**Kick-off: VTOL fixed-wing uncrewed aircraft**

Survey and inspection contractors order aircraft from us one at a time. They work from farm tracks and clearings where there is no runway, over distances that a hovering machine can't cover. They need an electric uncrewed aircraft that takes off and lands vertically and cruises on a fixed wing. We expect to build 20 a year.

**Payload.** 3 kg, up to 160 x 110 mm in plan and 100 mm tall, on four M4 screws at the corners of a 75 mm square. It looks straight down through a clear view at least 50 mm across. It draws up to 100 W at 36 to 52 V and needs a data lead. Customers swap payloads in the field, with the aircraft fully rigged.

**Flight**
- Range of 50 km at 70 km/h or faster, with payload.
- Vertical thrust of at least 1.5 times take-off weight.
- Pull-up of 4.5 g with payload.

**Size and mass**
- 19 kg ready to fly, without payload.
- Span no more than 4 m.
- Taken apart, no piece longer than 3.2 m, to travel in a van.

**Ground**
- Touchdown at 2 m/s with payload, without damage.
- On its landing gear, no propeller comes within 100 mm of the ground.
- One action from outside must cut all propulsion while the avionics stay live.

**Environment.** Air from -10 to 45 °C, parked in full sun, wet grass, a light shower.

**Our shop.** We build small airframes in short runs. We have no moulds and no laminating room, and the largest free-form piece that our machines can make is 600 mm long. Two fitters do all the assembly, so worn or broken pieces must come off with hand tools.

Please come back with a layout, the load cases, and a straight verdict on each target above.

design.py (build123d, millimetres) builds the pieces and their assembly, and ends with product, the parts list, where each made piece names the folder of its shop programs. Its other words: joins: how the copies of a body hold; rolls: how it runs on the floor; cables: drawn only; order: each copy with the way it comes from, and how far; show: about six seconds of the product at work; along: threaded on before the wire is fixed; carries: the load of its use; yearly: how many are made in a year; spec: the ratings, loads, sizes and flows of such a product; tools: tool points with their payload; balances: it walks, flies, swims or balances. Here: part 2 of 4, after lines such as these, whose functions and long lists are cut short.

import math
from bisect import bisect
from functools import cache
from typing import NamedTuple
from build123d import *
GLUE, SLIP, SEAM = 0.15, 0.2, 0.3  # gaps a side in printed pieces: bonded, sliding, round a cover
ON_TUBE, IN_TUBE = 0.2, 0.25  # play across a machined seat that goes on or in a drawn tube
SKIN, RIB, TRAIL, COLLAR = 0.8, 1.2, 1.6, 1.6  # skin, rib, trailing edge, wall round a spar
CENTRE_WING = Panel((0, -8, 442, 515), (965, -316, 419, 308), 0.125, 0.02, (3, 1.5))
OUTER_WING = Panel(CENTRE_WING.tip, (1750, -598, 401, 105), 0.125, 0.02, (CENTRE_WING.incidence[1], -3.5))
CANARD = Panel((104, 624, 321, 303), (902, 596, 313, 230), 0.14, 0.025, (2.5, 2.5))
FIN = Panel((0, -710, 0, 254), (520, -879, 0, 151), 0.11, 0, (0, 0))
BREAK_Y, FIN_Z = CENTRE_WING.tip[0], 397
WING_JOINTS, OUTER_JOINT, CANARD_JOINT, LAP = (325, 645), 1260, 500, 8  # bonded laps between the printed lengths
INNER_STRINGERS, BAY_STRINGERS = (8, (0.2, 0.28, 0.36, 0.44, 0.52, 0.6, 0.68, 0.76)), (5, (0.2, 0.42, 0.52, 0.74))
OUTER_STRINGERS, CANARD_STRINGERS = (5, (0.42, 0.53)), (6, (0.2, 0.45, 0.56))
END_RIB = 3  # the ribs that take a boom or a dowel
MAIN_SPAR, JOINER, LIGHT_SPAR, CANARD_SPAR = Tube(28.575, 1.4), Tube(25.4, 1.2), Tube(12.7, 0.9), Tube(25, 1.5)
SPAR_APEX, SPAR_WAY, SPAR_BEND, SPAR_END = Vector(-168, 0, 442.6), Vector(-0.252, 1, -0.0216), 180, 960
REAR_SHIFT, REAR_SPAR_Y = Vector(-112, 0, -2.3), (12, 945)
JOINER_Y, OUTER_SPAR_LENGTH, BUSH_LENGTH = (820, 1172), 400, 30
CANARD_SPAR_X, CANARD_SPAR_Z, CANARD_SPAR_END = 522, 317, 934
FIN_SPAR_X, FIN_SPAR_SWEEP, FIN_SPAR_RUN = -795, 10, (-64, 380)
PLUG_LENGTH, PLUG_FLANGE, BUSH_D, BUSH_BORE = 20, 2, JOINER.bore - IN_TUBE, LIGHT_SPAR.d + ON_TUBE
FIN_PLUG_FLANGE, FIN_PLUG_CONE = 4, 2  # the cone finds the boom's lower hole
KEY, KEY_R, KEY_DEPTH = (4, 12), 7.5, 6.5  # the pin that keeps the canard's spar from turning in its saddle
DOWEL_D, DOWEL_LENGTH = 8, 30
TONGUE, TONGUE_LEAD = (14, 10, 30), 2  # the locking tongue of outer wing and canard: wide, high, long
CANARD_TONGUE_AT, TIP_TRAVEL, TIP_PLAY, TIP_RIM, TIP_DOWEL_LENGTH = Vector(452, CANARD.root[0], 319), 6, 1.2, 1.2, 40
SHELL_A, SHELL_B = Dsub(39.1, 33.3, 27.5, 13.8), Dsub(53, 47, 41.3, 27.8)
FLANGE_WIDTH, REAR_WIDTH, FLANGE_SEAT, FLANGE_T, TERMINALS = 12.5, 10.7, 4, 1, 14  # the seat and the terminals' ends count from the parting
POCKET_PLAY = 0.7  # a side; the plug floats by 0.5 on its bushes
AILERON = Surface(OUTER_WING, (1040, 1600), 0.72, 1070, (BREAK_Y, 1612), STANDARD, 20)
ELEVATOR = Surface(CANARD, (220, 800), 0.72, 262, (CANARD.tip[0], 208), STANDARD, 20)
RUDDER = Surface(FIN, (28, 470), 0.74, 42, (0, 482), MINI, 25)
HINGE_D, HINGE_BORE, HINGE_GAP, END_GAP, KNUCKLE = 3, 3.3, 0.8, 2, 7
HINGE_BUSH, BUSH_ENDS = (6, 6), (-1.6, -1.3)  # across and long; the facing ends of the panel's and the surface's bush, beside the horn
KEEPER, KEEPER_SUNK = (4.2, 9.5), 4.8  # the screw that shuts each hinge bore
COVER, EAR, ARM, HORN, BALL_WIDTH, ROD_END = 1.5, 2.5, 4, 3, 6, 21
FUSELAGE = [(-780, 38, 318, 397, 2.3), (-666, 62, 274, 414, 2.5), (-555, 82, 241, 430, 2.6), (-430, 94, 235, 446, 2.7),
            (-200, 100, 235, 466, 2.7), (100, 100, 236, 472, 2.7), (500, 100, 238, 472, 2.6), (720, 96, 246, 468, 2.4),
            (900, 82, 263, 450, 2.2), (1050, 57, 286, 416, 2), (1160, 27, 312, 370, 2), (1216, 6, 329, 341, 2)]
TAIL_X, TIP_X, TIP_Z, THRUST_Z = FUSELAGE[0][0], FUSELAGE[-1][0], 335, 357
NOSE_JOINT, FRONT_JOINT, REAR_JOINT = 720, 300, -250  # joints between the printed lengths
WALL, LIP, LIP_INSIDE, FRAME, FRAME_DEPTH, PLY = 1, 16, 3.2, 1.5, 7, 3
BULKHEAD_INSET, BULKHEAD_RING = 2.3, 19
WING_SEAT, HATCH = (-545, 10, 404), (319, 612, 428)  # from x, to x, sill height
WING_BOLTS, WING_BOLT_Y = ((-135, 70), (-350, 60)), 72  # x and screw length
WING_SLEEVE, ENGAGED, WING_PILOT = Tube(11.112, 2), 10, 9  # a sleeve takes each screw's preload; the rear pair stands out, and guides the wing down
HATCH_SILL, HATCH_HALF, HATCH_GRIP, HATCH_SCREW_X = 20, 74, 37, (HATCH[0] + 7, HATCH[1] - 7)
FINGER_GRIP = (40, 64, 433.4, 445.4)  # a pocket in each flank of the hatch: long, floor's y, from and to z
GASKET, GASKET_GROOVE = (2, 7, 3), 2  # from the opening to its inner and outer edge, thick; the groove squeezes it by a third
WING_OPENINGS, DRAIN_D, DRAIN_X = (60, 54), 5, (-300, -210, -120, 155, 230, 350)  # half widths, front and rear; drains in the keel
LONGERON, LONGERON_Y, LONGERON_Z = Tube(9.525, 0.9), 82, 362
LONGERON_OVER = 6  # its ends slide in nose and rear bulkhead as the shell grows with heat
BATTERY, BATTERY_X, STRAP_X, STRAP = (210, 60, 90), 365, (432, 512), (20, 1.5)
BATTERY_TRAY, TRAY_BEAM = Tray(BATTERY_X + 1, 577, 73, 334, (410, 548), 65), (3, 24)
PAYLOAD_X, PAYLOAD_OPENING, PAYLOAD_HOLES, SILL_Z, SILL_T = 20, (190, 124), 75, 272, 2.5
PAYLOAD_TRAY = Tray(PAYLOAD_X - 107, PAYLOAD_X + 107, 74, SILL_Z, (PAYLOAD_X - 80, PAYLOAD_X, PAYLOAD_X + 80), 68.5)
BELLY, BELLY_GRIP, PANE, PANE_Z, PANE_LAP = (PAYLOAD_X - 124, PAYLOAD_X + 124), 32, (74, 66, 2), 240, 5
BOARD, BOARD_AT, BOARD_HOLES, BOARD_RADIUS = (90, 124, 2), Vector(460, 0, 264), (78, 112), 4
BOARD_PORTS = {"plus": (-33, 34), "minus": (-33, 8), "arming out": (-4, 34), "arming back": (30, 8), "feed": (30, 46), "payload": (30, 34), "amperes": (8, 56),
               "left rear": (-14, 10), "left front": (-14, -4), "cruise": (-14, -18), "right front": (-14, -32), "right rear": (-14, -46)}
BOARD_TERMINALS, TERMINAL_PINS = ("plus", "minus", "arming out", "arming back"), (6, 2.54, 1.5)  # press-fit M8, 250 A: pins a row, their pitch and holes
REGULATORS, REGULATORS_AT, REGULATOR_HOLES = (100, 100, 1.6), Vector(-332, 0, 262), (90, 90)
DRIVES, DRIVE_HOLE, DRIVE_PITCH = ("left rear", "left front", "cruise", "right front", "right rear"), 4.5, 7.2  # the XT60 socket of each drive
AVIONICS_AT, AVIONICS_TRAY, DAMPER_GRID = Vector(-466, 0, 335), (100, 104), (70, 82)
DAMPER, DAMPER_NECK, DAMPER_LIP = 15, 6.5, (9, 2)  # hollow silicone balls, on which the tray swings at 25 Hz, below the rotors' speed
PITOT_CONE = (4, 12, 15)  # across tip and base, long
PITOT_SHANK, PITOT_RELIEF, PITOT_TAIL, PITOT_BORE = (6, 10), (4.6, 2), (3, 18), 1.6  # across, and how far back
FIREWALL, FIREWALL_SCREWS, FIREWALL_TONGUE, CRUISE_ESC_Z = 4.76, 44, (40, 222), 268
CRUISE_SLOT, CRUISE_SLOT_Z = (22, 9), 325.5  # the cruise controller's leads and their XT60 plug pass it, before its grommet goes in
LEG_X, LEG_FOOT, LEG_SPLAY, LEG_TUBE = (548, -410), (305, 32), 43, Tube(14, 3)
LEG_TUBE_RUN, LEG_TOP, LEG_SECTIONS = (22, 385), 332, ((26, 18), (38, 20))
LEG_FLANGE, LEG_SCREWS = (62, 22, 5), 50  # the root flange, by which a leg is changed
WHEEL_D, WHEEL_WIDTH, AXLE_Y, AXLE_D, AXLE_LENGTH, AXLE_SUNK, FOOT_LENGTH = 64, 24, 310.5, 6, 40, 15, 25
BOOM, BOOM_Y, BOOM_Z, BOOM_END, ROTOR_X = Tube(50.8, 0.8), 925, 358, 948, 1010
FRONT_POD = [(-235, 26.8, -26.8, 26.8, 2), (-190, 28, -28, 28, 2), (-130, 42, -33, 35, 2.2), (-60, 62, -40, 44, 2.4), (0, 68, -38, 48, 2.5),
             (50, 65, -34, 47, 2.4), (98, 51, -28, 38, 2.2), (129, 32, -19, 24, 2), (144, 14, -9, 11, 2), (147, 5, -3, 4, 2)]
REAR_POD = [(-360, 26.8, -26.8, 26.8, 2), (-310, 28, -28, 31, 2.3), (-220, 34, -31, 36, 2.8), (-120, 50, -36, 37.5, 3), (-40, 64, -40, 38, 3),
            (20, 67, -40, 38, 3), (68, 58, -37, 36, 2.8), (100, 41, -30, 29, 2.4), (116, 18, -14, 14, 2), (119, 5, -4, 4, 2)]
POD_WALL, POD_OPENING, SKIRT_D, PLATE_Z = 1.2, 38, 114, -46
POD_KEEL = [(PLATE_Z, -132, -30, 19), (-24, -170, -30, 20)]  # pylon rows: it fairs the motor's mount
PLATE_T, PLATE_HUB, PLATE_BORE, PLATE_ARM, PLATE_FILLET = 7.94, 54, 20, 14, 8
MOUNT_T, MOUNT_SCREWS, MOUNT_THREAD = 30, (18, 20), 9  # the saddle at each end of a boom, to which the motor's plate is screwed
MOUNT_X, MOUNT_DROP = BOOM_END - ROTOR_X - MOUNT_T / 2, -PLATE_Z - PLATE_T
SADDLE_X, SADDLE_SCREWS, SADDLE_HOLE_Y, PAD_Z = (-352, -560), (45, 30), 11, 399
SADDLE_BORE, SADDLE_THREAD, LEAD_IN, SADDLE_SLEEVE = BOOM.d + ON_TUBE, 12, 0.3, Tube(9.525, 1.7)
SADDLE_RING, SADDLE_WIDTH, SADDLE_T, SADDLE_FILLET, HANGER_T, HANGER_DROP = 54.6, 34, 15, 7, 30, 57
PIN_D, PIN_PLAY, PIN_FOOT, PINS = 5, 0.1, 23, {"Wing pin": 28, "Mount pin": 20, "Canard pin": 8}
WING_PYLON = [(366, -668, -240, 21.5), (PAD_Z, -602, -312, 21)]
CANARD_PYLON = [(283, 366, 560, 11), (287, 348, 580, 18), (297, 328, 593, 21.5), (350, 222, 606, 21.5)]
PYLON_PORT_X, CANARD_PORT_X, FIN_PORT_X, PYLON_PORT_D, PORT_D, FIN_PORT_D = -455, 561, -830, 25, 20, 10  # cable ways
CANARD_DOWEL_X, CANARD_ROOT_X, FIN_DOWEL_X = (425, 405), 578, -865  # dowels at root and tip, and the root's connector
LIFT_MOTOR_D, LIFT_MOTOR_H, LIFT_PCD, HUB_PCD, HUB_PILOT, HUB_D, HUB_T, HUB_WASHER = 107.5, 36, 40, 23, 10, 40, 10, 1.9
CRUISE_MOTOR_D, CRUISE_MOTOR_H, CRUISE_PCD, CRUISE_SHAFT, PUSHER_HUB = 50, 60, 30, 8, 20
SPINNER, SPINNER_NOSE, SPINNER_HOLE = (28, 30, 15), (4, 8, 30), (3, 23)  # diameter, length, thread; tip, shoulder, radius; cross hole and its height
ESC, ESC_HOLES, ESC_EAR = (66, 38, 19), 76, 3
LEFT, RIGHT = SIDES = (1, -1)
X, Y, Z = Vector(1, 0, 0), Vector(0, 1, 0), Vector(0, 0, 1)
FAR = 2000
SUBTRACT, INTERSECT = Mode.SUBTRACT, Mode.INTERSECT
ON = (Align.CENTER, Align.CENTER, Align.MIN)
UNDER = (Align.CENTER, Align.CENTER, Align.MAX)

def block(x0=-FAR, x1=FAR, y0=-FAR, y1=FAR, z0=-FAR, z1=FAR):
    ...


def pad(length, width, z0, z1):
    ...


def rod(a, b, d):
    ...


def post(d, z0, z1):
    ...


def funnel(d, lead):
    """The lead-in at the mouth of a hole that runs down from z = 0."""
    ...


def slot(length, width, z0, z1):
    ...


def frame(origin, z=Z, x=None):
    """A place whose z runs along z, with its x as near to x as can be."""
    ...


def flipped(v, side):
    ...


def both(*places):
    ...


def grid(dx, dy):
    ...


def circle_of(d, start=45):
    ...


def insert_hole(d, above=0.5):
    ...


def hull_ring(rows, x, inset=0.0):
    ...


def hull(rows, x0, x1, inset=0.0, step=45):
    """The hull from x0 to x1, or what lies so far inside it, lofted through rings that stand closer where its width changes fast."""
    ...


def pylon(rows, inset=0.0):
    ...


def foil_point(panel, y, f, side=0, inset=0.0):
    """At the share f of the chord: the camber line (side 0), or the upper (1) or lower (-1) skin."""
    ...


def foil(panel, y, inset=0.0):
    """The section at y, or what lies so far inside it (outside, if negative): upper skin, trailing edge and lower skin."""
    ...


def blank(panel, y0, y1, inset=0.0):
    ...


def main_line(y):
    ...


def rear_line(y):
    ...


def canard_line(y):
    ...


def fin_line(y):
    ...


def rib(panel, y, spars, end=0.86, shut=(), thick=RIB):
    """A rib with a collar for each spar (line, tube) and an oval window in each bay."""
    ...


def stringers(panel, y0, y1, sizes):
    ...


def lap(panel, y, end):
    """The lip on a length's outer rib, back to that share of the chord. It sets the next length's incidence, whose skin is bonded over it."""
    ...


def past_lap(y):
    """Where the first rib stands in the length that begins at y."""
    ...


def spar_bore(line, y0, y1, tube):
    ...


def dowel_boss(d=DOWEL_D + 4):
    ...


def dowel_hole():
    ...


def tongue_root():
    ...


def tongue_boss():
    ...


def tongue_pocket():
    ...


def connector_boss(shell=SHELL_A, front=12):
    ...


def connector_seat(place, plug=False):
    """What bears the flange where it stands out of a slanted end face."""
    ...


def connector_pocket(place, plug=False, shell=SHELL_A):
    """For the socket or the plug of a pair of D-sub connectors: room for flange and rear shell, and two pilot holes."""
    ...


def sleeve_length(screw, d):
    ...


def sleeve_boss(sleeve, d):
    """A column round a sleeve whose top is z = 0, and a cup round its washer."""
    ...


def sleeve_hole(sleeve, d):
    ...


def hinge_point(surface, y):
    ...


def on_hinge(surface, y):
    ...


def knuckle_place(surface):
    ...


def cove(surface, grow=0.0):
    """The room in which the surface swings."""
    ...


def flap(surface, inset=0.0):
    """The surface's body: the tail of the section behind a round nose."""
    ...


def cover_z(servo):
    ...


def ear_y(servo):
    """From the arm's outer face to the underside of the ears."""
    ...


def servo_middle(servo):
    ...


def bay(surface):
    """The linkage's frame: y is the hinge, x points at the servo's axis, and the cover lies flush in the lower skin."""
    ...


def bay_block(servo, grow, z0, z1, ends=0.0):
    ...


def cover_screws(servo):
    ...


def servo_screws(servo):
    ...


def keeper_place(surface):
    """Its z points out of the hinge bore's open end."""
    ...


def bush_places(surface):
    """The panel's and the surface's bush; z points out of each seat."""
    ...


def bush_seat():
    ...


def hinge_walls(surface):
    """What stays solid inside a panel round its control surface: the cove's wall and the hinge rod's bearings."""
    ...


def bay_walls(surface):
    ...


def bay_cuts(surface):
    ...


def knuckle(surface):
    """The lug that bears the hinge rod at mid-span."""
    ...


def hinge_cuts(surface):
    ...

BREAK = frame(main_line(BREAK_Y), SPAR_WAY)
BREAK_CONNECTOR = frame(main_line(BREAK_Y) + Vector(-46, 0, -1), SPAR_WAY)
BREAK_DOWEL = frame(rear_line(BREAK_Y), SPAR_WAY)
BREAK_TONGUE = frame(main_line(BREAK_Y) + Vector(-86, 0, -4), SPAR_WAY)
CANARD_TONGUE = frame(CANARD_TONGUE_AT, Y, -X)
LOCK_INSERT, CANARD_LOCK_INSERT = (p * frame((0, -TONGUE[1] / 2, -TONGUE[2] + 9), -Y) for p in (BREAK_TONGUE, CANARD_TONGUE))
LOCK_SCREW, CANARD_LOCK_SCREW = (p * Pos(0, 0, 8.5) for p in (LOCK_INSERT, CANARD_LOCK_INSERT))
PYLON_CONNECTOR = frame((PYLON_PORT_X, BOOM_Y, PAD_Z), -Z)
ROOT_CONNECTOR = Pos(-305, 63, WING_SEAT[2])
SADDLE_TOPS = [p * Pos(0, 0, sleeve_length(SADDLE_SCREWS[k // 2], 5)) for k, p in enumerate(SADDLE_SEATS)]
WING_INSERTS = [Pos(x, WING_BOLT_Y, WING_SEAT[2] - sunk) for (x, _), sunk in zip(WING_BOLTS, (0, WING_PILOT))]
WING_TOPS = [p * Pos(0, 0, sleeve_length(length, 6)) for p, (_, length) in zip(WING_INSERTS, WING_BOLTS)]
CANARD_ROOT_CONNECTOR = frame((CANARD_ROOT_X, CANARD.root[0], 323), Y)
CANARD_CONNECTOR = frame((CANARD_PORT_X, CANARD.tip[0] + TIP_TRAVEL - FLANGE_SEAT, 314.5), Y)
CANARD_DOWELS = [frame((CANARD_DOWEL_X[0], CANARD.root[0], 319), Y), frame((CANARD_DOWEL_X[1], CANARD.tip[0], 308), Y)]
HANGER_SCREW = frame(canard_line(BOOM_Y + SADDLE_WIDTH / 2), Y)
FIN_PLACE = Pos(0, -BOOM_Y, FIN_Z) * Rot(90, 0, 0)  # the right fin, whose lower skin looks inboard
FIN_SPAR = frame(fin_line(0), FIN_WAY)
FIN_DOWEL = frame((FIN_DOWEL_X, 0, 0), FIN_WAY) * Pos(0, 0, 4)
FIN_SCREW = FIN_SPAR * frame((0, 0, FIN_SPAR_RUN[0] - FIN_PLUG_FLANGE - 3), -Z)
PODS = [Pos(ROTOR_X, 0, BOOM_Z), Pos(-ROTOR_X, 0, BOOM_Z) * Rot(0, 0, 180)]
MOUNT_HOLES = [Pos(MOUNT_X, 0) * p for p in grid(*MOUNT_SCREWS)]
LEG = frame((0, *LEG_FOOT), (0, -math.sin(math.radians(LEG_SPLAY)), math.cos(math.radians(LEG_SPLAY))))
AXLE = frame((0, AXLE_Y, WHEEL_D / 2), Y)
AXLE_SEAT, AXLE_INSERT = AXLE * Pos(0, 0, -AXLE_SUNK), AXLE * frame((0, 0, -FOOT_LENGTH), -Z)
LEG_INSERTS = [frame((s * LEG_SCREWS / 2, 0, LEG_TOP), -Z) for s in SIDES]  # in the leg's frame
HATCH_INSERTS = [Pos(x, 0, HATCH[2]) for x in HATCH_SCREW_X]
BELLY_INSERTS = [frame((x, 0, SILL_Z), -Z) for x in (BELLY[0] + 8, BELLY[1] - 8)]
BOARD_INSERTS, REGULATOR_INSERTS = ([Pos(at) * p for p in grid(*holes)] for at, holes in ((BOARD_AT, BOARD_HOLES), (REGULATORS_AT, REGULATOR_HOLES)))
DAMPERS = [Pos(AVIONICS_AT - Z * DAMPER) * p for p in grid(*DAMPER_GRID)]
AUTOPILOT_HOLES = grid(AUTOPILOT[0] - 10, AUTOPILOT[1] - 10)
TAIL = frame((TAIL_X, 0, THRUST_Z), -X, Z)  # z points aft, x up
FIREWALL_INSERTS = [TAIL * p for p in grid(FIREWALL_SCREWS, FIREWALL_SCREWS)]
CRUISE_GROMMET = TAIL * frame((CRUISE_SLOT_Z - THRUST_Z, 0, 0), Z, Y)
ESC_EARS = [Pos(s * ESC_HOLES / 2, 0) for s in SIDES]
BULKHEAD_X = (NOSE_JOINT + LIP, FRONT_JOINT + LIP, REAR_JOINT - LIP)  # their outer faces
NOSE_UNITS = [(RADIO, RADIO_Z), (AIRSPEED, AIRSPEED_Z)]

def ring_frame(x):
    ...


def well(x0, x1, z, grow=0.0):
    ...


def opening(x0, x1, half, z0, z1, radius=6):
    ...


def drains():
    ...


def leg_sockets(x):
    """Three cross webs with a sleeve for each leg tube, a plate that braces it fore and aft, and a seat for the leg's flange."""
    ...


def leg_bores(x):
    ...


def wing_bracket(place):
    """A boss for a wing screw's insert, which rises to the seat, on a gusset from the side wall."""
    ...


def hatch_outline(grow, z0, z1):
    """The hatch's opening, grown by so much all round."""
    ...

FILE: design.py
def make_rear_fuselage():
    """It bears the rear legs, the regulator board, the avionics tray and the firewall."""
    seat, pilot, (lip, lip_t), (wide, high) = WING_SEAT[2], WING_SLEEVE.d + 2 * SLIP, DAMPER_LIP, CRUISE_SLOT
    frames = [*(ring_frame(x) for x in (WING_BOLTS[1][0], -640)), well(*WING_SEAT, WALL), *leg_sockets(LEG_X[1])]
    bosses = [*(s for p in both(WING_INSERTS[1]) for s in wing_bracket(p)), *(p * post(9, -40, 0) for p in REGULATOR_INSERTS), *(p * connector_boss(SHELL_B) for p in both(ROOT_CONNECTOR))]
    damper_posts = [p * s for p in DAMPERS for s in (post(8, -100, -5), post(lip + 5, -PLY - lip_t - 3.5, 0))]
    openings = [well(*WING_SEAT), opening(WING_SEAT[0] + 18, REAR_JOINT + 20, WING_OPENINGS[1], seat - 2.5, seat + 1), TAIL * post(44, -14, 1), *drains()]
    cable_way = CRUISE_GROMMET * slot(wide + 2 + 2 * SLIP, high + 2 + 2 * SLIP, -14, 1)
    seats = [*leg_bores(LEG_X[1]), *(s for p in both(ROOT_CONNECTOR) for s in connector_pocket(p, shell=SHELL_B)),
             *(p * s for p in DAMPERS for s in (post(DAMPER_NECK, -PLY - 1, 1), post(lip + 1.5, -PLY - lip_t - 1.5, -PLY))),
             *(p * s for p in both(WING_INSERTS[1]) for s in (post(pilot, 0, WING_PILOT + 1), Pos(0, 0, WING_PILOT) * funnel(pilot, 1.8)))]
    holes = [p * insert_hole(d) for d, places in ((3, REGULATOR_INSERTS), (4, FIREWALL_INSERTS), (6, both(WING_INSERTS[1]))) for p in places]
    with BuildPart() as room:
        add(hull(FUSELAGE, TAIL_X, REAR_JOINT + 1, WALL))
        add([block(x1=TAIL_X + 12.5), *frames, *bosses, *damper_posts], mode=SUBTRACT)
    with BuildPart() as shell:
        add(hull(FUSELAGE, TAIL_X, REAR_JOINT))
        add([room.part, *openings, cable_way, *seats, *holes], mode=SUBTRACT)
    return shell.part


def finger_grips(grow=0.0):
    (long, floor, z0, z1), x = FINGER_GRIP, (HATCH[0] + HATCH[1]) / 2
    return [p * slot(long + 2 * grow, z1 - z0 + 2 * grow, -grow, 40) for p in both(frame((x, floor, (z0 + z1) / 2), Y))]


def make_hatch():
    """A spigot under its rim locates it in the opening, and a groove round that takes the gasket."""
    (x0, x1, z), (inner, outer, _) = HATCH, GASKET
    groove = hatch_outline(outer + 0.7, z - 1, z + GASKET_GROOVE).cut(hatch_outline(inner - 0.7, z - 2, z + 5))
    holes = [p * s for p in HATCH_INSERTS for s in (post(4.5, -1, 50), post(8.2, HATCH_GRIP, 50))]
    with BuildPart() as room:
        add(hull(FUSELAGE, x0 + SEAM + WALL, x1 - SEAM - WALL, WALL))
        add([block(z1=z + GASKET_GROOVE + 2.2), *(p * post(12.5, 0, 50) for p in HATCH_INSERTS), *finger_grips(1.5)], mode=SUBTRACT)
    with BuildPart() as hatch:
        add(hull(FUSELAGE, x0 + SEAM, x1 - SEAM))
        add(block(z1=z), mode=SUBTRACT)
        add(hatch_outline(-SEAM, z - 3, z))
        add([room.part, hatch_outline(-2, z - 4, z + 5).cut(*finger_grips(1.5)), groove, *holes, *finger_grips()], mode=SUBTRACT)
    return hatch.part


def pane_outline(grow, z0, z1):
    return opening(PAYLOAD_X - PANE[0] / 2 - grow, PAYLOAD_X + PANE[0] / 2 + grow, PANE[1] / 2 + grow, z0, z1, 10 + grow)


def make_belly_hatch():
    """It covers the payload's tray, and holds the pane that a camera looks through"""
    x0, x1, rim = BELLY[0] + SEAM, BELLY[1] - SEAM, SILL_Z - 1.5
    window = [pane_outline(-PANE_LAP, 220, PANE_Z + 1), pane_outline(GLUE, PANE_Z, PANE_Z + 5)]
    holes = [p * s for p in BELLY_INSERTS for s in (post(4.5, -1, 50), post(8.2, BELLY_GRIP, 50))] + [Pos(PAYLOAD_X - 70, 0) * post(DRAIN_D, 225, 245)]
    with BuildPart() as room:
        add(hull(FUSELAGE, x0 + WALL, x1 - WALL, WALL, 90))
        add(block(z0=rim), mode=SUBTRACT)
        add(opening(x0 + 4, x1 - 4, PAYLOAD_TRAY.half + 2, rim - 0.5, SILL_Z + 1))
        add([pane_outline(2, 220, PANE_Z + PANE[2]), *(p * post(12, -2, 50) for p in BELLY_INSERTS)], mode=SUBTRACT)
    with BuildPart() as hatch:
        add(hull(FUSELAGE, x0, x1, step=90))
        add([block(z0=SILL_Z), room.part, *window, *holes], mode=SUBTRACT)
    return hatch.part


def make_payload_pane():
    with BuildPart() as pane:
        add(pane_outline(0, 0, PANE[2]))
    return pane.part


def make_hatch_gasket():
    """Closed-cell foam, drawn at its free thickness."""
    inner, outer, thick = GASKET
    with BuildPart() as gasket:
        add(hatch_outline(outer, 0, thick))
        add(hatch_outline(inner, -1, thick + 1), mode=SUBTRACT)
    return gasket.part


def bulkhead_outline(x, inset):
    """Seen from ahead: the sketch's x is the aircraft's y, its y the height."""
    return Face(Plane.YZ.offset(x).to_local_coords(hull_ring(FUSELAGE, x, inset)))


def make_bulkhead(k):
    x = BULKHEAD_X[k]
    with BuildPart() as bulkhead:
        with BuildSketch():
            add(bulkhead_outline(x, BULKHEAD_INSET))
            if k == 0:  # the nose bulkhead carries the radio and the airspeed sensor
                with Locations((0, LONGERON_Z - 4)):
                    SlotOverall(130, 70, mode=SUBTRACT)
                with Locations([(s * (size[0] / 2 - 5), z) for size, z in NOSE_UNITS for s in SIDES]):
                    Circle(1.7, mode=SUBTRACT)
            else:
                add(bulkhead_outline(x, BULKHEAD_RING), mode=SUBTRACT)
                with Locations([(s * LONGERON_Y, LONGERON_Z) for s in SIDES]):
                    Circle(10)
            if k == 2:  # open under the wing
                with Locations((0, WING_SEAT[2] - 2)):
                    Rectangle(300, 100, align=(Align.CENTER, Align.MIN), mode=SUBTRACT)
            with Locations([(s * LONGERON_Y, LONGERON_Z) for s in SIDES]):
                Circle(LONGERON.d / 2 + GLUE, mode=SUBTRACT)
        extrude(amount=PLY)
    return bulkhead.part


def tray_outline(tray):
    with BuildSketch() as outline:
        with Locations((tray.x0, 0)):
            RectangleRounded(tray.x1 - tray.x0, 2 * tray.half, 5, align=(Align.MIN, Align.CENTER))
        with Locations([(x, s * tray.screw_y) for x in tray.screw_x for s in SIDES]):
            Circle(1.7, mode=SUBTRACT)
    return outline.sketch


def make_battery_tray():
    """The batteries are lowered onto it, pushed aft against the shelf and strapped down."""
    with BuildPart() as tray:
        with BuildSketch():
            add(tray_outline(BATTERY_TRAY))
            with Locations([(x, s * (BATTERY[1] + 2)) for x in STRAP_X for s in SIDES]):
                Rectangle(STRAP[0] + 2, 4, mode=SUBTRACT)
            with Locations(((BATTERY_TRAY.x0 + BATTERY_TRAY.x1) / 2, 0)), GridLocations(66, 60, 3, 2):
                SlotOverall(50, 32, mode=SUBTRACT)
        extrude(amount=PLY)
    return tray.part


def make_payload_tray():
    """It comes out below with the payload on it; screwed to the sill, it closes the fuselage against twisting."""
    with BuildPart() as tray:
        with BuildSketch():
            add(tray_outline(PAYLOAD_TRAY))
            with Locations((PAYLOAD_X, 0)):
                Circle(32, mode=SUBTRACT)
                with GridLocations(PAYLOAD_HOLES, PAYLOAD_HOLES, 2, 2):  # the payload's M4 screws
                    Circle(2.25, mode=SUBTRACT)
                with GridLocations(144, 0, 2, 1):
                    SlotOverall(80, 32, rotation=90, mode=SUBTRACT)
        extrude(amount=PLY)
    return tray.part


def make_avionics_tray():
    with BuildPart() as tray:
        with BuildSketch():
            RectangleRounded(*AVIONICS_TRAY, 8)
            SlotOverall(55, 24, mode=SUBTRACT)
            with Locations(grid(*DAMPER_GRID)):
                Circle(DAMPER_NECK / 2, mode=SUBTRACT)
            with Locations(AUTOPILOT_HOLES):
                Circle(1.7, mode=SUBTRACT)
        extrude(amount=PLY)
    return tray.part


def make_firewall():
    """It carries the cruise motor; its tongue is the heat sink of that motor's controller."""
    width, bottom = FIREWALL_TONGUE
    with BuildPart() as firewall:
        with BuildSketch():
            add(Face(Plane(TAIL).to_local_coords(hull_ring(FUSELAGE, TAIL_X))))
            with Locations((bottom - THRUST_Z, 0)):
                RectangleRounded(THRUST_Z - bottom, width, 8, align=(Align.MIN, Align.CENTER))
            Circle(7, mode=SUBTRACT)
            with Locations(circle_of(CRUISE_PCD, 0) + grid(FIREWALL_SCREWS, FIREWALL_SCREWS)):
                Circle(2.25, mode=SUBTRACT)
            with Locations((CRUISE_SLOT_Z - THRUST_Z, 0)):
                SlotOverall(*CRUISE_SLOT, rotation=90, mode=SUBTRACT)
            with Locations([Pos(CRUISE_ESC_Z - THRUST_Z, 0) * p for p in ESC_EARS]):
                Circle(1.5, mode=SUBTRACT)  # M3
        extrude(amount=FIREWALL)
    return firewall.part


def board_outline(size, holes):
    with BuildSketch() as outline:
        RectangleRounded(*size[:2], BOARD_RADIUS)
        with Locations(grid(*holes)):
            Circle(1.6, mode=SUBTRACT)
    return outline.sketch


def make_power_board():
    row, pitch, hole = TERMINAL_PINS
    with BuildPart() as board:
        with BuildSketch():
            add(board_outline(BOARD, BOARD_HOLES))
            with Locations([BOARD_PORTS[name] for name in DRIVES]), GridLocations(DRIVE_PITCH, 0, 2, 1):
                Circle(DRIVE_HOLE / 2, mode=SUBTRACT)
            with Locations([BOARD_PORTS[name] for name in BOARD_TERMINALS]), GridLocations(pitch, pitch, row, row):
                Circle(hole / 2, mode=SUBTRACT)
        extrude(amount=BOARD[2])
    return board.part


def make_regulator_board():
    with BuildPart() as board:
        extrude(board_outline(REGULATORS, REGULATOR_HOLES), amount=REGULATORS[2], dir=Z)
    return board.part


def make_leg_fairing():
    """A streamlined sleeve on the leg tube, with the root flange, and the foot that takes the axle. The foot's insert goes in from behind."""
    axle, (foot, top), root = LEG.inverse() * AXLE, LEG_SECTIONS, LEG_TOP - LEG_FLANGE[2]
    bores = [axle * post(AXLE_D + 0.1, -AXLE_SUNK, 1), LEG.inverse() * AXLE_INSERT * insert_hole(5), post(LEG_TUBE.d + 2 * GLUE, LEG_TUBE_RUN[0], LEG_TOP + 1)]
    with BuildPart() as leg:
        for z, (long, thick) in ((4, foot), (root, top)):
            with BuildSketch(Plane.XY.offset(z)):
                Ellipse(long / 2, thick / 2)
        loft()
        for z, (long, thick) in ((60, foot), (root - 5, top)):
            with BuildSketch(Plane.XY.offset(z)):
                Ellipse(long / 2 - 1.4, thick / 2 - 1.2)
        loft(mode=SUBTRACT)
        add([axle * post(28, -FOOT_LENGTH, 0), slot(*LEG_FLANGE[:2], root, LEG_TOP)])
        add([axle * pad(60, 120, 0, 30), *bores, *(p * post(3.4, -1, LEG_FLANGE[2] + 1) for p in LEG_INSERTS)], mode=SUBTRACT)
    return leg.part


# ---------------------------------------------------------------- wing, canard and fins

CENTRE_SPARS = [(main_line, MAIN_SPAR), (rear_line, LIGHT_SPAR)]


def centre_bores(y0, y1):
    return [spar_bore(main_line, y0 - 10, y1 + 10, MAIN_SPAR), spar_bore(rear_line, max(y0 - 10, REAR_SPAR_Y[0]), min(y1 + 10, REAR_SPAR_Y[1] + 0.5), LIGHT_SPAR)]


@cache
def make_wing_root(side=LEFT):
    """The innermost length of the centre wing, with its half of the fairing that seats on the fuselage."""
    if side == RIGHT:
        return mirror(make_wing_root(), Plane.XZ)
    (x0, x1, z), end, other_side = WING_SEAT, WING_JOINTS[0], block(y1=0)
    ribs = [*(rib(CENTRE_WING, y, CENTRE_SPARS) for y in (RIB / 2, 200, end - RIB / 2)), rib(CENTRE_WING, WING_BOLT_Y, CENTRE_SPARS, shut=(0, 2), thick=END_RIB)]
    window = Pos(0, 28) * opening(x0 + 25, x1 - 25, 22, z - 1, z + 2, 12)
    bend_room = rod(main_line(-15), main_line(20), MAIN_SPAR.d + 15)
    bosses = [ROOT_CONNECTOR * connector_boss(SHELL_B), *(p * s for p in WING_TOPS for s in sleeve_boss(WING_SLEEVE, 6))]
    holes = [p * s for p in WING_TOPS for s in sleeve_hole(WING_SLEEVE, 6)] + connector_pocket(ROOT_CONNECTOR, True, SHELL_B)
    with BuildPart() as room:
        add(hull(FUSELAGE, x0 + SEAM + WALL, x1 - SEAM - WALL, WALL, 90))
        add(block(z1=z + 1.5), mode=SUBTRACT)
        add(blank(CENTRE_WING, -10, end + 1, SKIN))
        add([block(y1=-1), *ribs, *bosses, *stringers(CENTRE_WING, WING_BOLT_Y, end, INNER_STRINGERS)], mode=SUBTRACT)
    with BuildPart() as wing:
        add(hull(FUSELAGE, x0 + SEAM, x1 - SEAM, step=90))
        add(block(z1=z), mode=SUBTRACT)
        add(blank(CENTRE_WING, -10, end))
        add([other_side, room.part, window, bend_room, *centre_bores(0, end), *holes], mode=SUBTRACT)
        add(lap(CENTRE_WING, end, 0.85))
    return wing.part


@cache
def make_wing_middle(side=LEFT):
    if side == RIGHT:
        return mirror(make_wing_middle(), Plane.XZ)
    y0, y1 = WING_JOINTS
    ribs = [rib(CENTRE_WING, past_lap(y0) + (y1 - RIB / 2 - past_lap(y0)) * k / 3, CENTRE_SPARS) for k in range(4)]
    with BuildPart() as room:
        add(blank(CENTRE_WING, y0 - 1, y1 + 1, SKIN))
        add(ribs + stringers(CENTRE_WING, y0 + LAP + 1, y1, INNER_STRINGERS), mode=SUBTRACT)
    with BuildPart() as wing:
        add(blank(CENTRE_WING, y0, y1))
        add([room.part, *centre_bores(y0, y1)], mode=SUBTRACT)
        add(lap(CENTRE_WING, y1, 0.85))
    return wing.part


def boom_ribs():
    """Two solid ribs tie the saddles' sleeves to both spars. They have only a slot for the cables, and a hole for the powder at each end."""
    y0, y1 = BOOM_Y - 30, BOOM_Y + 30
    ways = [frame((PYLON_PORT_X, BOOM_Y, 423), Y) * slot(34, 16, -30, 30), *(rod(*(foil_point(CENTRE_WING, y, f) - Z * low for y in (y0, y1)), 6) for f, low in ((0.06, 0), (0.88, 4)))]
    return [block(y0=BOOM_Y + s * SADDLE_HOLE_Y - END_RIB / 2, y1=BOOM_Y + s * SADDLE_HOLE_Y + END_RIB / 2).cut(*ways) for s in SIDES]


def pilot_holes():
    """For the pins of the two saddles; the rear one is a slot."""
    (front, rear), d, depth = (frame((x, BOOM_Y, PAD_Z), -Z) for x in SADDLE_X), PIN_D + 2 * SLIP, BOOM_Z + PIN_FOOT + PINS["Wing pin"] + 1 - PAD_Z
    return [front * post(d, -depth, 1), rear * slot(d + 1.6, d, -depth, 1), *(p * funnel(d + 0.2, 1.8) for p in (front, rear))]


@cache
def make_wing_boom_bay(side=LEFT):
    """The last length of the centre wing: the boom is screwed to its pad, and the outer wing plugs into its end."""
    if side == RIGHT:
        return mirror(make_wing_boom_bay(), Plane.XZ)
    y0, plan = WING_JOINTS[1], WING_PYLON[1][1:]
    ribs = [*(rib(CENTRE_WING, y, CENTRE_SPARS) for y in (past_lap(y0), 785)), *boom_ribs(), rib(CENTRE_WING, BREAK_Y - 1, CENTRE_SPARS, shut=(1, 2), thick=2),
            *stringers(CENTRE_WING, y0 + LAP + 1, BOOM_Y - SADDLE_HOLE_Y, BAY_STRINGERS)]
    boom_seat = [p * s for p in SADDLE_TOPS for s in sleeve_boss(SADDLE_SLEEVE, 5)] + [Pos(x, BOOM_Y, PAD_Z) * pad(12.5, 2 * SADDLE_HOLE_Y, -1, 12.5) for x in SADDLE_X]
    sleeves = [rod(line(BOOM_Y - 25), line(BREAK_Y), tube.d + 2.6) for line, tube in CENTRE_SPARS]
    bosses = [BREAK_CONNECTOR * connector_boss(), PYLON_CONNECTOR * pad(SHELL_A.flange + 5, 2 * SADDLE_HOLE_Y, -12, 1),
              BREAK_TONGUE * tongue_boss(), LOCK_INSERT * post(12, 0, 30)]
    pockets = [*connector_pocket(BREAK_CONNECTOR), *connector_pocket(PYLON_CONNECTOR), BREAK_DOWEL * dowel_hole(), BREAK_TONGUE * tongue_pocket()]
    holes = [LOCK_SCREW * post(4.5, -10, 1), LOCK_SCREW * post(8.2, 0, 15), *(p * s for p in SADDLE_TOPS for s in sleeve_hole(SADDLE_SLEEVE, 5)), *pilot_holes()]
    with BuildPart() as room:
        add(blank(CENTRE_WING, y0 - 1, BREAK_Y + 1, SKIN))
        add(Pos(0, BOOM_Y) * pylon([(PAD_Z + 1.5, *plan), (PAD_Z + 14, *plan)], 1.5))
        add(ribs + boom_seat + sleeves + bosses, mode=SUBTRACT)
    with BuildPart() as wing:
        add(blank(CENTRE_WING, y0, BREAK_Y))
        add([Pos(0, BOOM_Y) * pylon([(PAD_Z, *plan), (PAD_Z + 13.5, *plan)]), connector_seat(BREAK_CONNECTOR)])
        add([room.part, *centre_bores(y0, BREAK_Y), *pockets, *holes], mode=SUBTRACT)
    return wing.part


def tongue():
    """Its end is chamfered, so that it turns a twisted wing true."""
    wide, high, long = TONGUE
    with BuildPart() as part:
        add(pad(wide, high, -long, 4))
        chamfer(part.edges().group_by(Axis.Z)[0], TONGUE_LEAD)
    return part.part


def joiner_end():
    return BREAK * Pos(0, 0, (JOINER_Y[1] - BREAK_Y) * SPAR_WAY.length)


def outer_spar_bore():
    return joiner_end() * post(LIGHT_SPAR.d + 2 * GLUE, -1, OUTER_SPAR_LENGTH - BUSH_LENGTH + 1)


@cache
def make_outer_wing(side=LEFT):
    if side == RIGHT:
        return mirror(make_outer_wing(), Plane.XZ)
    joiner, spar = [(main_line, JOINER)], [(main_line, LIGHT_SPAR)]
    ribs = [rib(OUTER_WING, BREAK_Y + 1, joiner, shut=(1,), thick=2), *(rib(OUTER_WING, y, joiner, 0.64) for y in (1020, JOINER_Y[1] - 8)),
            rib(OUTER_WING, OUTER_JOINT - RIB / 2, spar, 0.64)]
    bosses = [BREAK_CONNECTOR * connector_boss(), BREAK_DOWEL * dowel_boss(), BREAK_TONGUE * tongue_root()]
    bores = [spar_bore(main_line, BREAK_Y - 10, JOINER_Y[1], JOINER), outer_spar_bore(), BREAK_DOWEL * dowel_hole(), LOCK_INSERT * insert_hole(4)]
    with BuildPart() as room:
        add(blank(OUTER_WING, BREAK_Y - 1, OUTER_JOINT + 1, SKIN))
        add(ribs + bosses + hinge_walls(AILERON) + bay_walls(AILERON) + stringers(OUTER_WING, BREAK_Y + 1, OUTER_JOINT, OUTER_STRINGERS), mode=SUBTRACT)
    with BuildPart() as wing:
        add(blank(OUTER_WING, BREAK_Y, OUTER_JOINT))
        add([BREAK_TONGUE * tongue(), connector_seat(BREAK_CONNECTOR, plug=True)])
        add([room.part, cove(AILERON), *bores, *connector_pocket(BREAK_CONNECTOR, plug=True), *hinge_cuts(AILERON), *bay_cuts(AILERON)], mode=SUBTRACT)
        add(lap(OUTER_WING, OUTER_JOINT, 0.62))
    return wing.part


@cache
def make_wing_tip(side=LEFT):
    if side == RIGHT:
        return mirror(make_wing_tip(), Plane.XZ)
    tip = OUTER_WING.tip[0]
    ribs = [*(rib(OUTER_WING, y, [(main_line, LIGHT_SPAR)], 0.64) for y in (past_lap(OUTER_JOINT), 1400, 1520)), rib(OUTER_WING, 1635, [], 0.7)]
    with BuildPart() as room:
        add(blank(OUTER_WING, OUTER_JOINT - 1, tip - RIB, SKIN))
        add(ribs + hinge_walls(AILERON) + stringers(OUTER_WING, OUTER_JOINT + LAP + 1, 1520, OUTER_STRINGERS), mode=SUBTRACT)
    with BuildPart() as wing:
        add(blank(OUTER_WING, OUTER_JOINT, tip))
        add(cove(AILERON), mode=SUBTRACT)
        add(knuckle(AILERON))
        add([room.part, outer_spar_bore(), *hinge_cuts(AILERON)], mode=SUBTRACT)
    return wing.part


CANARD_SPARS = [(canard_line, CANARD_SPAR)]


@cache
def make_inner_canard(side=LEFT):
    if side == RIGHT:
        return mirror(make_inner_canard(), Plane.XZ)
    root = CANARD.root[0]
    ribs = [rib(CANARD, root + END_RIB / 2, CANARD_SPARS, shut=(0, 1), thick=END_RIB), *(rib(CANARD, y, CANARD_SPARS, 0.64) for y in (200, 360, CANARD_JOINT - RIB / 2)),
            *stringers(CANARD, root + 1, CANARD_JOINT, CANARD_STRINGERS)]
    bores = [spar_bore(canard_line, 0, BOOM_Y, CANARD_SPAR), CANARD_DOWELS[0] * dowel_hole(), *connector_pocket(CANARD_ROOT_CONNECTOR, plug=True),
             frame(canard_line(root), -Y) * funnel(CANARD_SPAR.d + 2 * GLUE, 0.5), CANARD_LOCK_INSERT * insert_hole(4)]
    with BuildPart() as room:
        add(blank(CANARD, root - 1, CANARD_JOINT + 1, SKIN))
        add([*ribs, CANARD_DOWELS[0] * dowel_boss(16), CANARD_TONGUE * tongue_root(), CANARD_ROOT_CONNECTOR * connector_boss(), *hinge_walls(ELEVATOR), *bay_walls(ELEVATOR)], mode=SUBTRACT)
    with BuildPart() as canard:
        add(blank(CANARD, root, CANARD_JOINT))
        add(CANARD_TONGUE * tongue())
        add([room.part, cove(ELEVATOR), *bores, *hinge_cuts(ELEVATOR), *bay_cuts(ELEVATOR)], mode=SUBTRACT)
        add(lap(CANARD, CANARD_JOINT, 0.62))
    return canard.part

@cache
def make_outer_canard(side=LEFT):
    if side == RIGHT:
        return mirror(make_outer_canard(), Plane.XZ)
    tip = CANARD.tip[0]
    ribs = [*(rib(CANARD, y, CANARD_SPARS, 0.64) for y in (past_lap(CANARD_JOINT), 645, 775)), rib(CANARD, tip - END_RIB / 2, CANARD_SPARS, shut=(0, 1), thick=END_RIB),
            *stringers(CANARD, CANARD_JOINT + LAP + 1, tip - 1, CANARD_STRINGERS)]
    socket_way = CANARD_CONNECTOR * pad(SHELL_A.flange + 4 * POCKET_PLAY, FLANGE_WIDTH + 4 * POCKET_PLAY, -TERMINALS, 0)
    bores = [spar_bore(canard_line, 0, BOOM_Y, CANARD_SPAR), CANARD_DOWELS[1] * dowel_hole(), socket_way]
    with BuildPart() as room:
        add(blank(CANARD, CANARD_JOINT - 1, tip + 1, SKIN))
        add([*ribs, CANARD_DOWELS[1] * dowel_boss(18), *hinge_walls(ELEVATOR)], mode=SUBTRACT)
    with BuildPart() as canard:
        add(blank(CANARD, CANARD_JOINT, tip))
        add(cove(ELEVATOR), mode=SUBTRACT)
        add(knuckle(ELEVATOR))
        add([room.part, *bores, *hinge_cuts(ELEVATOR)], mode=SUBTRACT)
    return canard.part


@cache
def make_fin(side=RIGHT):
    if side == LEFT:
        return mirror(make_fin(), Plane.XZ)
    top, spar = FIN.tip[0], [(fin_line, LIGHT_SPAR)]
    ribs = [rib(FIN, 1, spar, 0.55, thick=2), *(rib(FIN, y, spar, 0.66) for y in (125, 245, 365))]
    bores = [FIN_SPAR * post(LIGHT_SPAR.d + 2 * GLUE, -10, FIN_SPAR_RUN[1] + 1), FIN_DOWEL * dowel_hole()]
    with BuildPart() as room:
        add(blank(FIN, -1, top - RIB, SKIN))
        add([*ribs, FIN_DOWEL * dowel_boss(), *hinge_walls(RUDDER), *bay_walls(RUDDER)], mode=SUBTRACT)
    with BuildPart() as fin:
        add(blank(FIN, 0, top))
        add(cove(RUDDER), mode=SUBTRACT)
        add(knuckle(RUDDER))
        add([room.part, *bores, *hinge_cuts(RUDDER), *bay_cuts(RUDDER)], mode=SUBTRACT)
    return fin.part


@cache
def make_surface(surface, mirrored=False):
    """An aileron, elevator or rudder: hollow, with three bearings for its hinge rod, and a horn. The bearing beside the horn is bushed."""
    if mirrored:
        return mirror(make_surface(surface), Plane.XZ)
    (y0, y1), arm, middle = surface.span, surface.servo.arm, knuckle_place(surface)
    bearings = [on_hinge(surface, y0) * post(HINGE_BUSH[0] + 4, -9, 9), on_hinge(surface, y1) * post(KNUCKLE, -9, 9), middle * post(KNUCKLE, -14, 14)]
    ribs = [middle * block(-6, 40, -40, 40, -6.7, 6.7), middle * block(-120, 0, -40, 40, -0.6, 0.6), bay(surface) * block(-120, 40, -1, HORN + 1, -40, 40)]
    notch = middle * block(-KNUCKLE / 2 - 1, 40, -40, 40, -5.5, 5.5)
    bore = rod(hinge_point(surface, y0 - 5), hinge_point(surface, y1 + 5), HINGE_BORE)
    powder_way = rod(*(foil_point(surface.panel, y, surface.hinge + 0.08) for y in (y0 - 1, y1 + 1)), 4.5)
    with BuildPart() as room:
        add(flap(surface, SKIN))
        add(bearings + ribs, mode=SUBTRACT)
    with BuildPart() as part:
        add(flap(surface))
        with BuildSketch(Plane(bay(surface) * frame((0, 0, 0), -Y))):
            Polygon((-4, -arm), (4.2, -arm), (-4, -3), (-28, -1), align=None)
            with Locations((0, -arm)):
                Circle(4.5)
                Circle(1.6, mode=SUBTRACT)
        extrude(amount=-HORN)
        add(on_hinge(surface, y1) * post(KNUCKLE - 1, -2, END_GAP - 0.7))  # thrust face
        add([room.part, notch, bore, powder_way, bush_places(surface)[1] * bush_seat()], mode=SUBTRACT)
    return part.part


@cache
def make_servo_cover(servo, mirrored=False):
    """The servo lies on this cover, screwed to its two posts."""
    if mirrored:
        return mirror(make_servo_cover(servo), Plane.XZ)
    floor, middle = cover_z(servo) + COVER, servo_middle(servo)
    with BuildPart() as cover:
        add(bay_block(servo, 0, 0, COVER))
        fillet(cover.edges().filter_by(Axis.Z), 2)
        with Locations([(middle + s * (servo.ears + servo.length + 0.5) / 4, ear_y(servo) + 5, floor) for s in SIDES]):
            Box((servo.ears - servo.length - 0.5) / 2, 10, servo.width, align=ON)
        add(block(servo.link - 12, servo.link + 12, -1, ARM + 1), mode=SUBTRACT)
        add([p * post(1.7, -11, 0) for p in servo_screws(servo)] + [p * post(2.5, -2, 1) for p in cover_screws(servo)], mode=SUBTRACT)
    return cover.part


def make_tube(tube, length):
    with BuildPart() as part:
        with BuildSketch():
            Circle(tube.d / 2)
            Circle(tube.bore / 2, mode=SUBTRACT)
        extrude(amount=length)
    return part.part


def main_spar_path():
    """Its left end, the two ends of its bend, its right end, and the bend's half angle."""
    angle = math.acos(SPAR_WAY.Y / SPAR_WAY.length)
    start = main_line(SPAR_BEND * math.tan(angle) / SPAR_WAY.length)
    return main_line(SPAR_END), start, flipped(start, RIGHT), flipped(main_line(SPAR_END), RIGHT), math.degrees(angle)


def make_main_spar():
    """One tube from boom to boom, bent to the wing's sweep."""
    a, b, c, d, _ = main_spar_path()
    with BuildPart() as spar:
        with BuildLine():
            Line(a, b)
            TangentArc(b, c, tangent=b - a)
            Line(c, d)
        with BuildSketch(Plane(a, z_dir=b - a)):
            Circle(MAIN_SPAR.d / 2)
            Circle(MAIN_SPAR.bore / 2, mode=SUBTRACT)
        sweep()
    return spar.part


# Tubes and their lengths
TUBES = {"Rear spar": (LIGHT_SPAR, round((REAR_SPAR_Y[1] - REAR_SPAR_Y[0]) * SPAR_WAY.length - 0.5)),
         "Joiner": (JOINER, round((JOINER_Y[1] - JOINER_Y[0]) * SPAR_WAY.length)),
         "Outer spar": (LIGHT_SPAR, OUTER_SPAR_LENGTH),
         "Canard spar": (CANARD_SPAR, 2 * CANARD_SPAR_END),
         "Fin spar": (LIGHT_SPAR, FIN_SPAR_RUN[1] - FIN_SPAR_RUN[0]),
         "Front wing sleeve": (WING_SLEEVE, sleeve_length(WING_BOLTS[0][1], 6)),
         "Rear wing sleeve": (WING_SLEEVE, sleeve_length(WING_BOLTS[1][1], 6)),
         "Front saddle sleeve": (SADDLE_SLEEVE, sleeve_length(SADDLE_SCREWS[0], 5)),
         "Rear saddle sleeve": (SADDLE_SLEEVE, sleeve_length(SADDLE_SCREWS[1], 5)),
         "Longeron": (LONGERON, BULKHEAD_X[0] - BULKHEAD_X[2] + 2 * LONGERON_OVER),
         "Leg tube": (LEG_TUBE, LEG_TUBE_RUN[1] - LEG_TUBE_RUN[0])}


def hinge_length(surface):
    return round((hinge_point(surface, surface.pin[1]) - keeper_place(surface).position).length - KEEPER[1] - 0.5)


def make_hinge_rod(surface):
    with BuildPart() as pin:
        Cylinder(HINGE_D / 2, hinge_length(surface), align=ON)
    return pin.part


def plug_diameters(tube):
    return tube.d - ON_TUBE, tube.bore - IN_TUBE


def make_spar_plug(tube, thread, thick=PLUG_FLANGE, cone=0, keyed=False):
    """Bonded into a spar's end; the flange's face is z = 0."""
    flange, body = plug_diameters(tube)
    with BuildPart() as plug:
        Cylinder(flange / 2, thick, align=UNDER)
        if cone:
            chamfer(plug.edges().sort_by(Axis.Z)[-1], cone)
        with Locations((0, 0, -thick)):
            Cylinder(body / 2, PLUG_LENGTH - thick, align=UNDER)
        chamfer(plug.edges().sort_by(Axis.Z)[0], 0.5)
        Hole(thread / 2)
        if keyed:
            with Locations((KEY_R, 0)):
                Hole((KEY[0] + PIN_PLAY) / 2, KEY_DEPTH + 0.5)
    return plug.part


def make_canard_spar_plug():
    return make_spar_plug(CANARD_SPAR, 5, keyed=True)


def make_fin_spar_plug():
    return make_spar_plug(LIGHT_SPAR, 4, FIN_PLUG_FLANGE, FIN_PLUG_CONE)


def make_spar_bush():
    with BuildPart() as bush:
        Cylinder(BUSH_D / 2, BUSH_LENGTH, align=UNDER)
        chamfer(bush.edges().filter_by(GeomType.CIRCLE), 0.5)
        Hole(BUSH_BORE / 2)
    return bush.part


# ---------------------------------------------------------------- booms

def boom_holes():
    """Mouth, direction, diameter and depth of each hole in the boom, about its own axis: cable ways, the fin's spar, the saddles' pins."""
    spar = Pos(0, BOOM_Y, -BOOM_Z) * FIN_PLACE * FIN_SPAR
    way, top = Plane(spar).z_dir, BOOM.d / 2
    pins = [(x, 1) for x in SADDLE_X] + [(x, -1) for x in (CANARD_SPAR_X, ROTOR_X + MOUNT_X, -ROTOR_X - MOUNT_X)]
    return [(Vector(PYLON_PORT_X, 0, top), -Z, PYLON_PORT_D, 8), (Vector(CANARD_PORT_X, 0, -top), Z, PORT_D, 6), (Vector(FIN_PORT_X, 0, top), -Z, FIN_PORT_D, 6),
            (spar.position - way * ((spar.position.Z - top) / way.Z), -way, 13, BOOM.d + 8), *((Vector(x, 0, up * top), Z * -up, PIN_D + PIN_PLAY, 4) for x, up in pins)]


def make_boom():
    with BuildPart() as boom:
        with BuildSketch(Plane.YZ):
            Circle(BOOM.d / 2)
            Circle(BOOM.bore / 2, mode=SUBTRACT)
        extrude(amount=BOOM_END, both=True)
        add([rod(at - way * 3, at + way * depth, d) for at, way, d, depth in boom_holes()], mode=SUBTRACT)
    return boom.part


def saddle_outline(reach):
    """A ring round the boom with a tower, which reaches so far up from the axis."""
    with BuildSketch() as outline:
        Circle(SADDLE_RING / 2)
        with Locations((0, reach / 2)):
            Rectangle(SADDLE_WIDTH, abs(reach))
        fillet([v for v in outline.vertices() if abs(abs(v.X) - SADDLE_WIDTH / 2) < 0.01 and abs(v.Y) < abs(reach) - 1], SADDLE_FILLET)
    return outline.sketch


def rims(builder, d):
    return builder.edges().filter_by(GeomType.CIRCLE).filter_by(lambda edge: abs(2 * edge.radius - d) < 0.001)


def make_wing_saddle():
    with BuildPart() as saddle:
        with BuildSketch(Plane.YZ):
            add(saddle_outline(PAD_Z - BOOM_Z))
            Circle(SADDLE_BORE / 2, mode=SUBTRACT)
        extrude(amount=SADDLE_T / 2, both=True)
        chamfer(rims(saddle, SADDLE_BORE), LEAD_IN)
        with Locations([(0, s * SADDLE_HOLE_Y, PAD_Z - BOOM_Z) for s in SIDES]):
            Cylinder(2.5, SADDLE_THREAD, align=UNDER, mode=SUBTRACT)  # M5
            Cylinder(2.1, SADDLE_THREAD + 2, align=UNDER, mode=SUBTRACT)
        add(post(PIN_D + PIN_PLAY, 0, BOOM.d), mode=SUBTRACT)
    return saddle.part


def make_motor_saddle():
    """Bonded and pinned on the boom's end; the motor's plate is screwed under its tower."""
    with BuildPart() as saddle:
        with BuildSketch(Plane.YZ):
            add(saddle_outline(-MOUNT_DROP))
            Circle(SADDLE_BORE / 2, mode=SUBTRACT)
        extrude(amount=MOUNT_T / 2, both=True)
        chamfer(rims(saddle, SADDLE_BORE), LEAD_IN)
        with Locations([Pos(0, 0, -MOUNT_DROP) * p for p in grid(*MOUNT_SCREWS)]):
            Cylinder(2, MOUNT_THREAD, align=ON, mode=SUBTRACT)  # M4
            Cylinder(1.65, MOUNT_THREAD + 2, align=ON, mode=SUBTRACT)
        add(post(PIN_D + PIN_PLAY, -BOOM.d, 0), mode=SUBTRACT)
    return saddle.part


SOCKET_D, SOCKET_END = CANARD_SPAR.d + ON_TUBE, CANARD_SPAR_END + PLUG_FLANGE - BOOM_Y


def make_canard_saddle():
    """The canard's spar ends in its socket, which opens toward -y, with its key in the socket's floor."""
    z = CANARD_SPAR_Z - BOOM_Z
    with BuildPart() as saddle:
        with BuildSketch(Plane.YZ):
            add(saddle_outline(-HANGER_DROP))
            Circle(SADDLE_BORE / 2, mode=SUBTRACT)
        extrude(amount=HANGER_T / 2, both=True)
        add([rod((0, -SADDLE_WIDTH, z), (0, SOCKET_END, z), SOCKET_D), rod((0, 0, z), (0, SADDLE_WIDTH, z), 5.5)], mode=SUBTRACT)
        chamfer([*rims(saddle, SADDLE_BORE), rims(saddle, SOCKET_D).sort_by(Axis.Y)[0]], LEAD_IN)
        add([rod((0, 0, z - KEY_R), (0, SADDLE_WIDTH, z - KEY_R), KEY[0] + PIN_PLAY), post(PIN_D + PIN_PLAY, -HANGER_DROP - 1, 0)], mode=SUBTRACT)
    return saddle.part


def boom_bore(x0=-FAR, x1=FAR, z=BOOM_Z, d=BOOM.d + 2 * GLUE):
    return rod((x0, 0, z), (x1, 0, z), d)


def saddle_room(x, thick, z0, z1):
    return [boom_bore(x - thick / 2 - SEAM, x + thick / 2 + SEAM, d=SADDLE_RING + 3), Pos(x, 0) * pad(thick + 2 * SEAM, SADDLE_WIDTH + 2 * SEAM, z0, z1)]


def make_wing_pylon():
    """The fairing between boom and wing; it holds the rear rotor's plug."""
    connector = Pos(0, -BOOM_Y) * PYLON_CONNECTOR
    with BuildPart() as room:
        add(Pos(0, 0, -1) * pylon(WING_PYLON, 1.2))
        add([block(z0=PAD_Z - 1.5), connector * connector_boss()], mode=SUBTRACT)
    with BuildPart() as part:
        add(pylon(WING_PYLON))
        add([room.part, boom_bore(), block(z1=BOOM_Z + 15)], mode=SUBTRACT)
        add([s for x in SADDLE_X for s in saddle_room(x, SADDLE_T, BOOM_Z, PAD_Z + 1)] + connector_pocket(connector, plug=True), mode=SUBTRACT)
    return part.part


def tip_recess(grow=0.0):
    """The room in which the canard's tip slides."""
    return Solid.extrude(Face(foil(CANARD, CANARD.tip[0], -TIP_PLAY - grow)), Y * (TIP_TRAVEL + grow))


@cache
def make_canard_pylon(side=LEFT):
    """The fairing under the boom that takes the canard's tip; it holds the front rotor's plug."""
    if side == RIGHT:
        return mirror(make_canard_pylon(), Plane.XZ)
    back, tip, dowel_d, dowel_end = Pos(0, -BOOM_Y), CANARD.tip[0], DOWEL_D + 2 * SLIP, TIP_DOWEL_LENGTH - DOWEL_LENGTH / 2 + TIP_TRAVEL
    seat = [boom_bore(), block(z0=BOOM_Z - 15), *saddle_room(CANARD_SPAR_X, HANGER_T, BOOM_Z - HANGER_DROP - SEAM, BOOM_Z)]
    holes = [tip_recess(), HANGER_SCREW * post(11, -1, 10), *connector_pocket(CANARD_CONNECTOR, plug=True),
             *(CANARD_DOWELS[1] * s for s in (post(dowel_d, 0, dowel_end), frame((0, 0, TIP_TRAVEL), -Z) * funnel(dowel_d, 0.8)))]
    web = block(CANARD_DOWEL_X[1] - END_RIB / 2, CANARD_DOWEL_X[1] + END_RIB / 2)  # it carries the dowel's load to the boom
    with BuildPart() as room:
        add(Pos(0, 0, 1) * pylon(CANARD_PYLON, 1.2))
        add([block(z1=CANARD_PYLON[0][0] + 1.5), back * CANARD_CONNECTOR * connector_boss(), back * CANARD_DOWELS[1] * post(16, 0, dowel_end + 2), back * tip_recess(TIP_RIM), web], mode=SUBTRACT)
    with BuildPart() as part:
        add(pylon(CANARD_PYLON))
        add([back * blank(CANARD, tip + TIP_TRAVEL, BOOM_Y - 2), back * tip_recess(TIP_RIM)])
        add([room.part, *seat, *(back * s for s in holes)], mode=SUBTRACT)
    return part.part


def make_pod(rear):
    """A teardrop fairing, bonded over the boom's end and clocked by the motor's saddle. The rear one is the fin's foot too."""
    rows, stop = REAR_POD if rear else FRONT_POD, MOUNT_X - MOUNT_T / 2 - SEAM
    fin = PODS[1].inverse() * Pos(0, BOOM_Y) * FIN_PLACE
    bodies = [post(SKIRT_D, PLATE_Z, -10), pylon(POD_KEEL)]
    frames = [s for x in (stop, -150) for s in (block(x - 1.6, x, -80, 80, -60, 60), boom_bore(x - 14, x, 0, BOOM.d + 3.5))]
    bores = [boom_bore(rows[0][0] - 1, stop + 1, 0), block(stop, 0, -SADDLE_WIDTH / 2 - SLIP, SADDLE_WIDTH / 2 + SLIP, PLATE_Z - 1, -28)]
    holes = [post(POD_OPENING, 20, 60), *(rod((stop - 3, s * 39, 0), (stop + 1, s * 39, 0), 12) for s in SIDES)]
    if rear:
        bodies += [fin * blank(FIN, -12, 0)]
        frames += [fin * FIN_SPAR * post(LIGHT_SPAR.d + 6, -90, 0), fin * FIN_DOWEL * dowel_boss()]
        bores += [fin * FIN_SPAR * post(LIGHT_SPAR.d + 2 * SLIP, FIN_SPAR_RUN[0] - FIN_PLUG_FLANGE, 5), fin * FIN_DOWEL * dowel_hole()]
        holes += [fin * FIN_SCREW * post(4.5, -5, 1), fin * FIN_SCREW * post(8.2, 0, 10), fin * rod((FIN_PORT_X, 1, 0), (FIN_PORT_X, -20, 0), FIN_PORT_D + 5)]
    with BuildPart() as room:
        add(hull(rows, rows[0][0], rows[-2][0] - 3, POD_WALL, step=14))
        add(post(SKIRT_D - 2 * POD_WALL, PLATE_Z - 1, -12))
        add([block(x1=rows[1][0] + 12), *frames], mode=SUBTRACT)
    with BuildPart() as pod:
        add(hull(rows, rows[0][0], rows[-1][0], step=14))
        add(bodies)
        add([room.part, *bores, *holes], mode=SUBTRACT)
    return pod.part


def plate_outline():
    """A hub for the motor, a tongue to the saddle, and an arm for the controller's far ear."""
    with BuildSketch() as outline:
        Circle(PLATE_HUB / 2)
        RectangleRounded(MOUNT_T / 2 - MOUNT_X, SADDLE_WIDTH, 2, align=(Align.MAX, Align.CENTER))
        SlotCenterToCenter(ESC_HOLES, PLATE_ARM)
        fillet([v for v in outline.vertices() if abs(math.hypot(v.X, v.Y) - PLATE_HUB / 2) < 0.01], PLATE_FILLET)
        Circle(PLATE_BORE / 2, mode=SUBTRACT)
    return outline.sketch


def make_motor_plate():
    """The motor hangs under it and the controller lies on it; it leads their heat and the rotor's loads to the boom."""
    with BuildPart() as plate:
        extrude(plate_outline(), amount=PLATE_T, dir=Z)
        with Locations([Pos(0, 0, PLATE_T) * p for p in circle_of(LIFT_PCD)]):
            CounterSinkHole(2.25, SUNK_HEAD[0] / 2, counter_sink_angle=90)
        with Locations(MOUNT_HOLES):
            Hole(2.25)
        with Locations((MOUNT_X, 0)):
            Hole(PIN_D / 2 + PIN_PLAY)
        with Locations(ESC_EARS):
            Hole(1.5)  # M3
    return plate.part


def make_rotor_washer():
    with BuildPart() as washer:
        with BuildSketch():
            Circle(HUB_D / 2 - 2)
            Circle(HUB_PILOT / 2, mode=SUBTRACT)
            with Locations(circle_of(HUB_PCD)):
                Circle(2.25, mode=SUBTRACT)
        extrude(amount=HUB_WASHER)
    return washer.part


def make_pusher_washer():
    with BuildPart() as washer:
        with BuildSketch():
            Circle(SPINNER[0] / 2)
            Circle(CRUISE_SHAFT / 2 + 0.2, mode=SUBTRACT)
        extrude(amount=HUB_WASHER)
    return washer.part


def make_spinner():
    """The pusher's nut, tightened by a bar through its cross hole."""
    (d, length, thread), (tip, shoulder, radius), (hole, height) = SPINNER, SPINNER_NOSE, SPINNER_HOLE
    with BuildPart() as spinner:
        with BuildSketch(Plane.XZ):
            with BuildLine():
                Polyline((tip / 2, length), (0, length), (0, 0), (d / 2, 0), (d / 2, shoulder))
                RadiusArc((d / 2, shoulder), (tip / 2, length), -radius)
            make_face()
        revolve()
        Cylinder(CRUISE_SHAFT / 2, thread, align=ON, mode=SUBTRACT)  # M8
        Cylinder(3.4, thread + 3, align=ON, mode=SUBTRACT)
        add(rod((-d, 0, height), (d, 0, height), hole), mode=SUBTRACT)
    return spinner.part


def make_pitot():
    """The nose's tip, with an M6 shank and a tail for the hose."""
    (tip, base, nose), (thread, shank), (relief, wide), (tail, end) = PITOT_CONE, PITOT_SHANK, PITOT_RELIEF, PITOT_TAIL
    with BuildPart() as pitot:
        with BuildSketch(Plane.XZ):
            Polygon((0, nose), (tip / 2, nose), (base / 2, 0), (relief / 2, 0), (relief / 2, -wide), (thread / 2, -wide), (thread / 2, -shank),
                    (tail / 2, -shank), (tail / 2, -end), (0, -end), align=None)
        revolve()
        Hole(PITOT_BORE / 2)
    return pitot.part
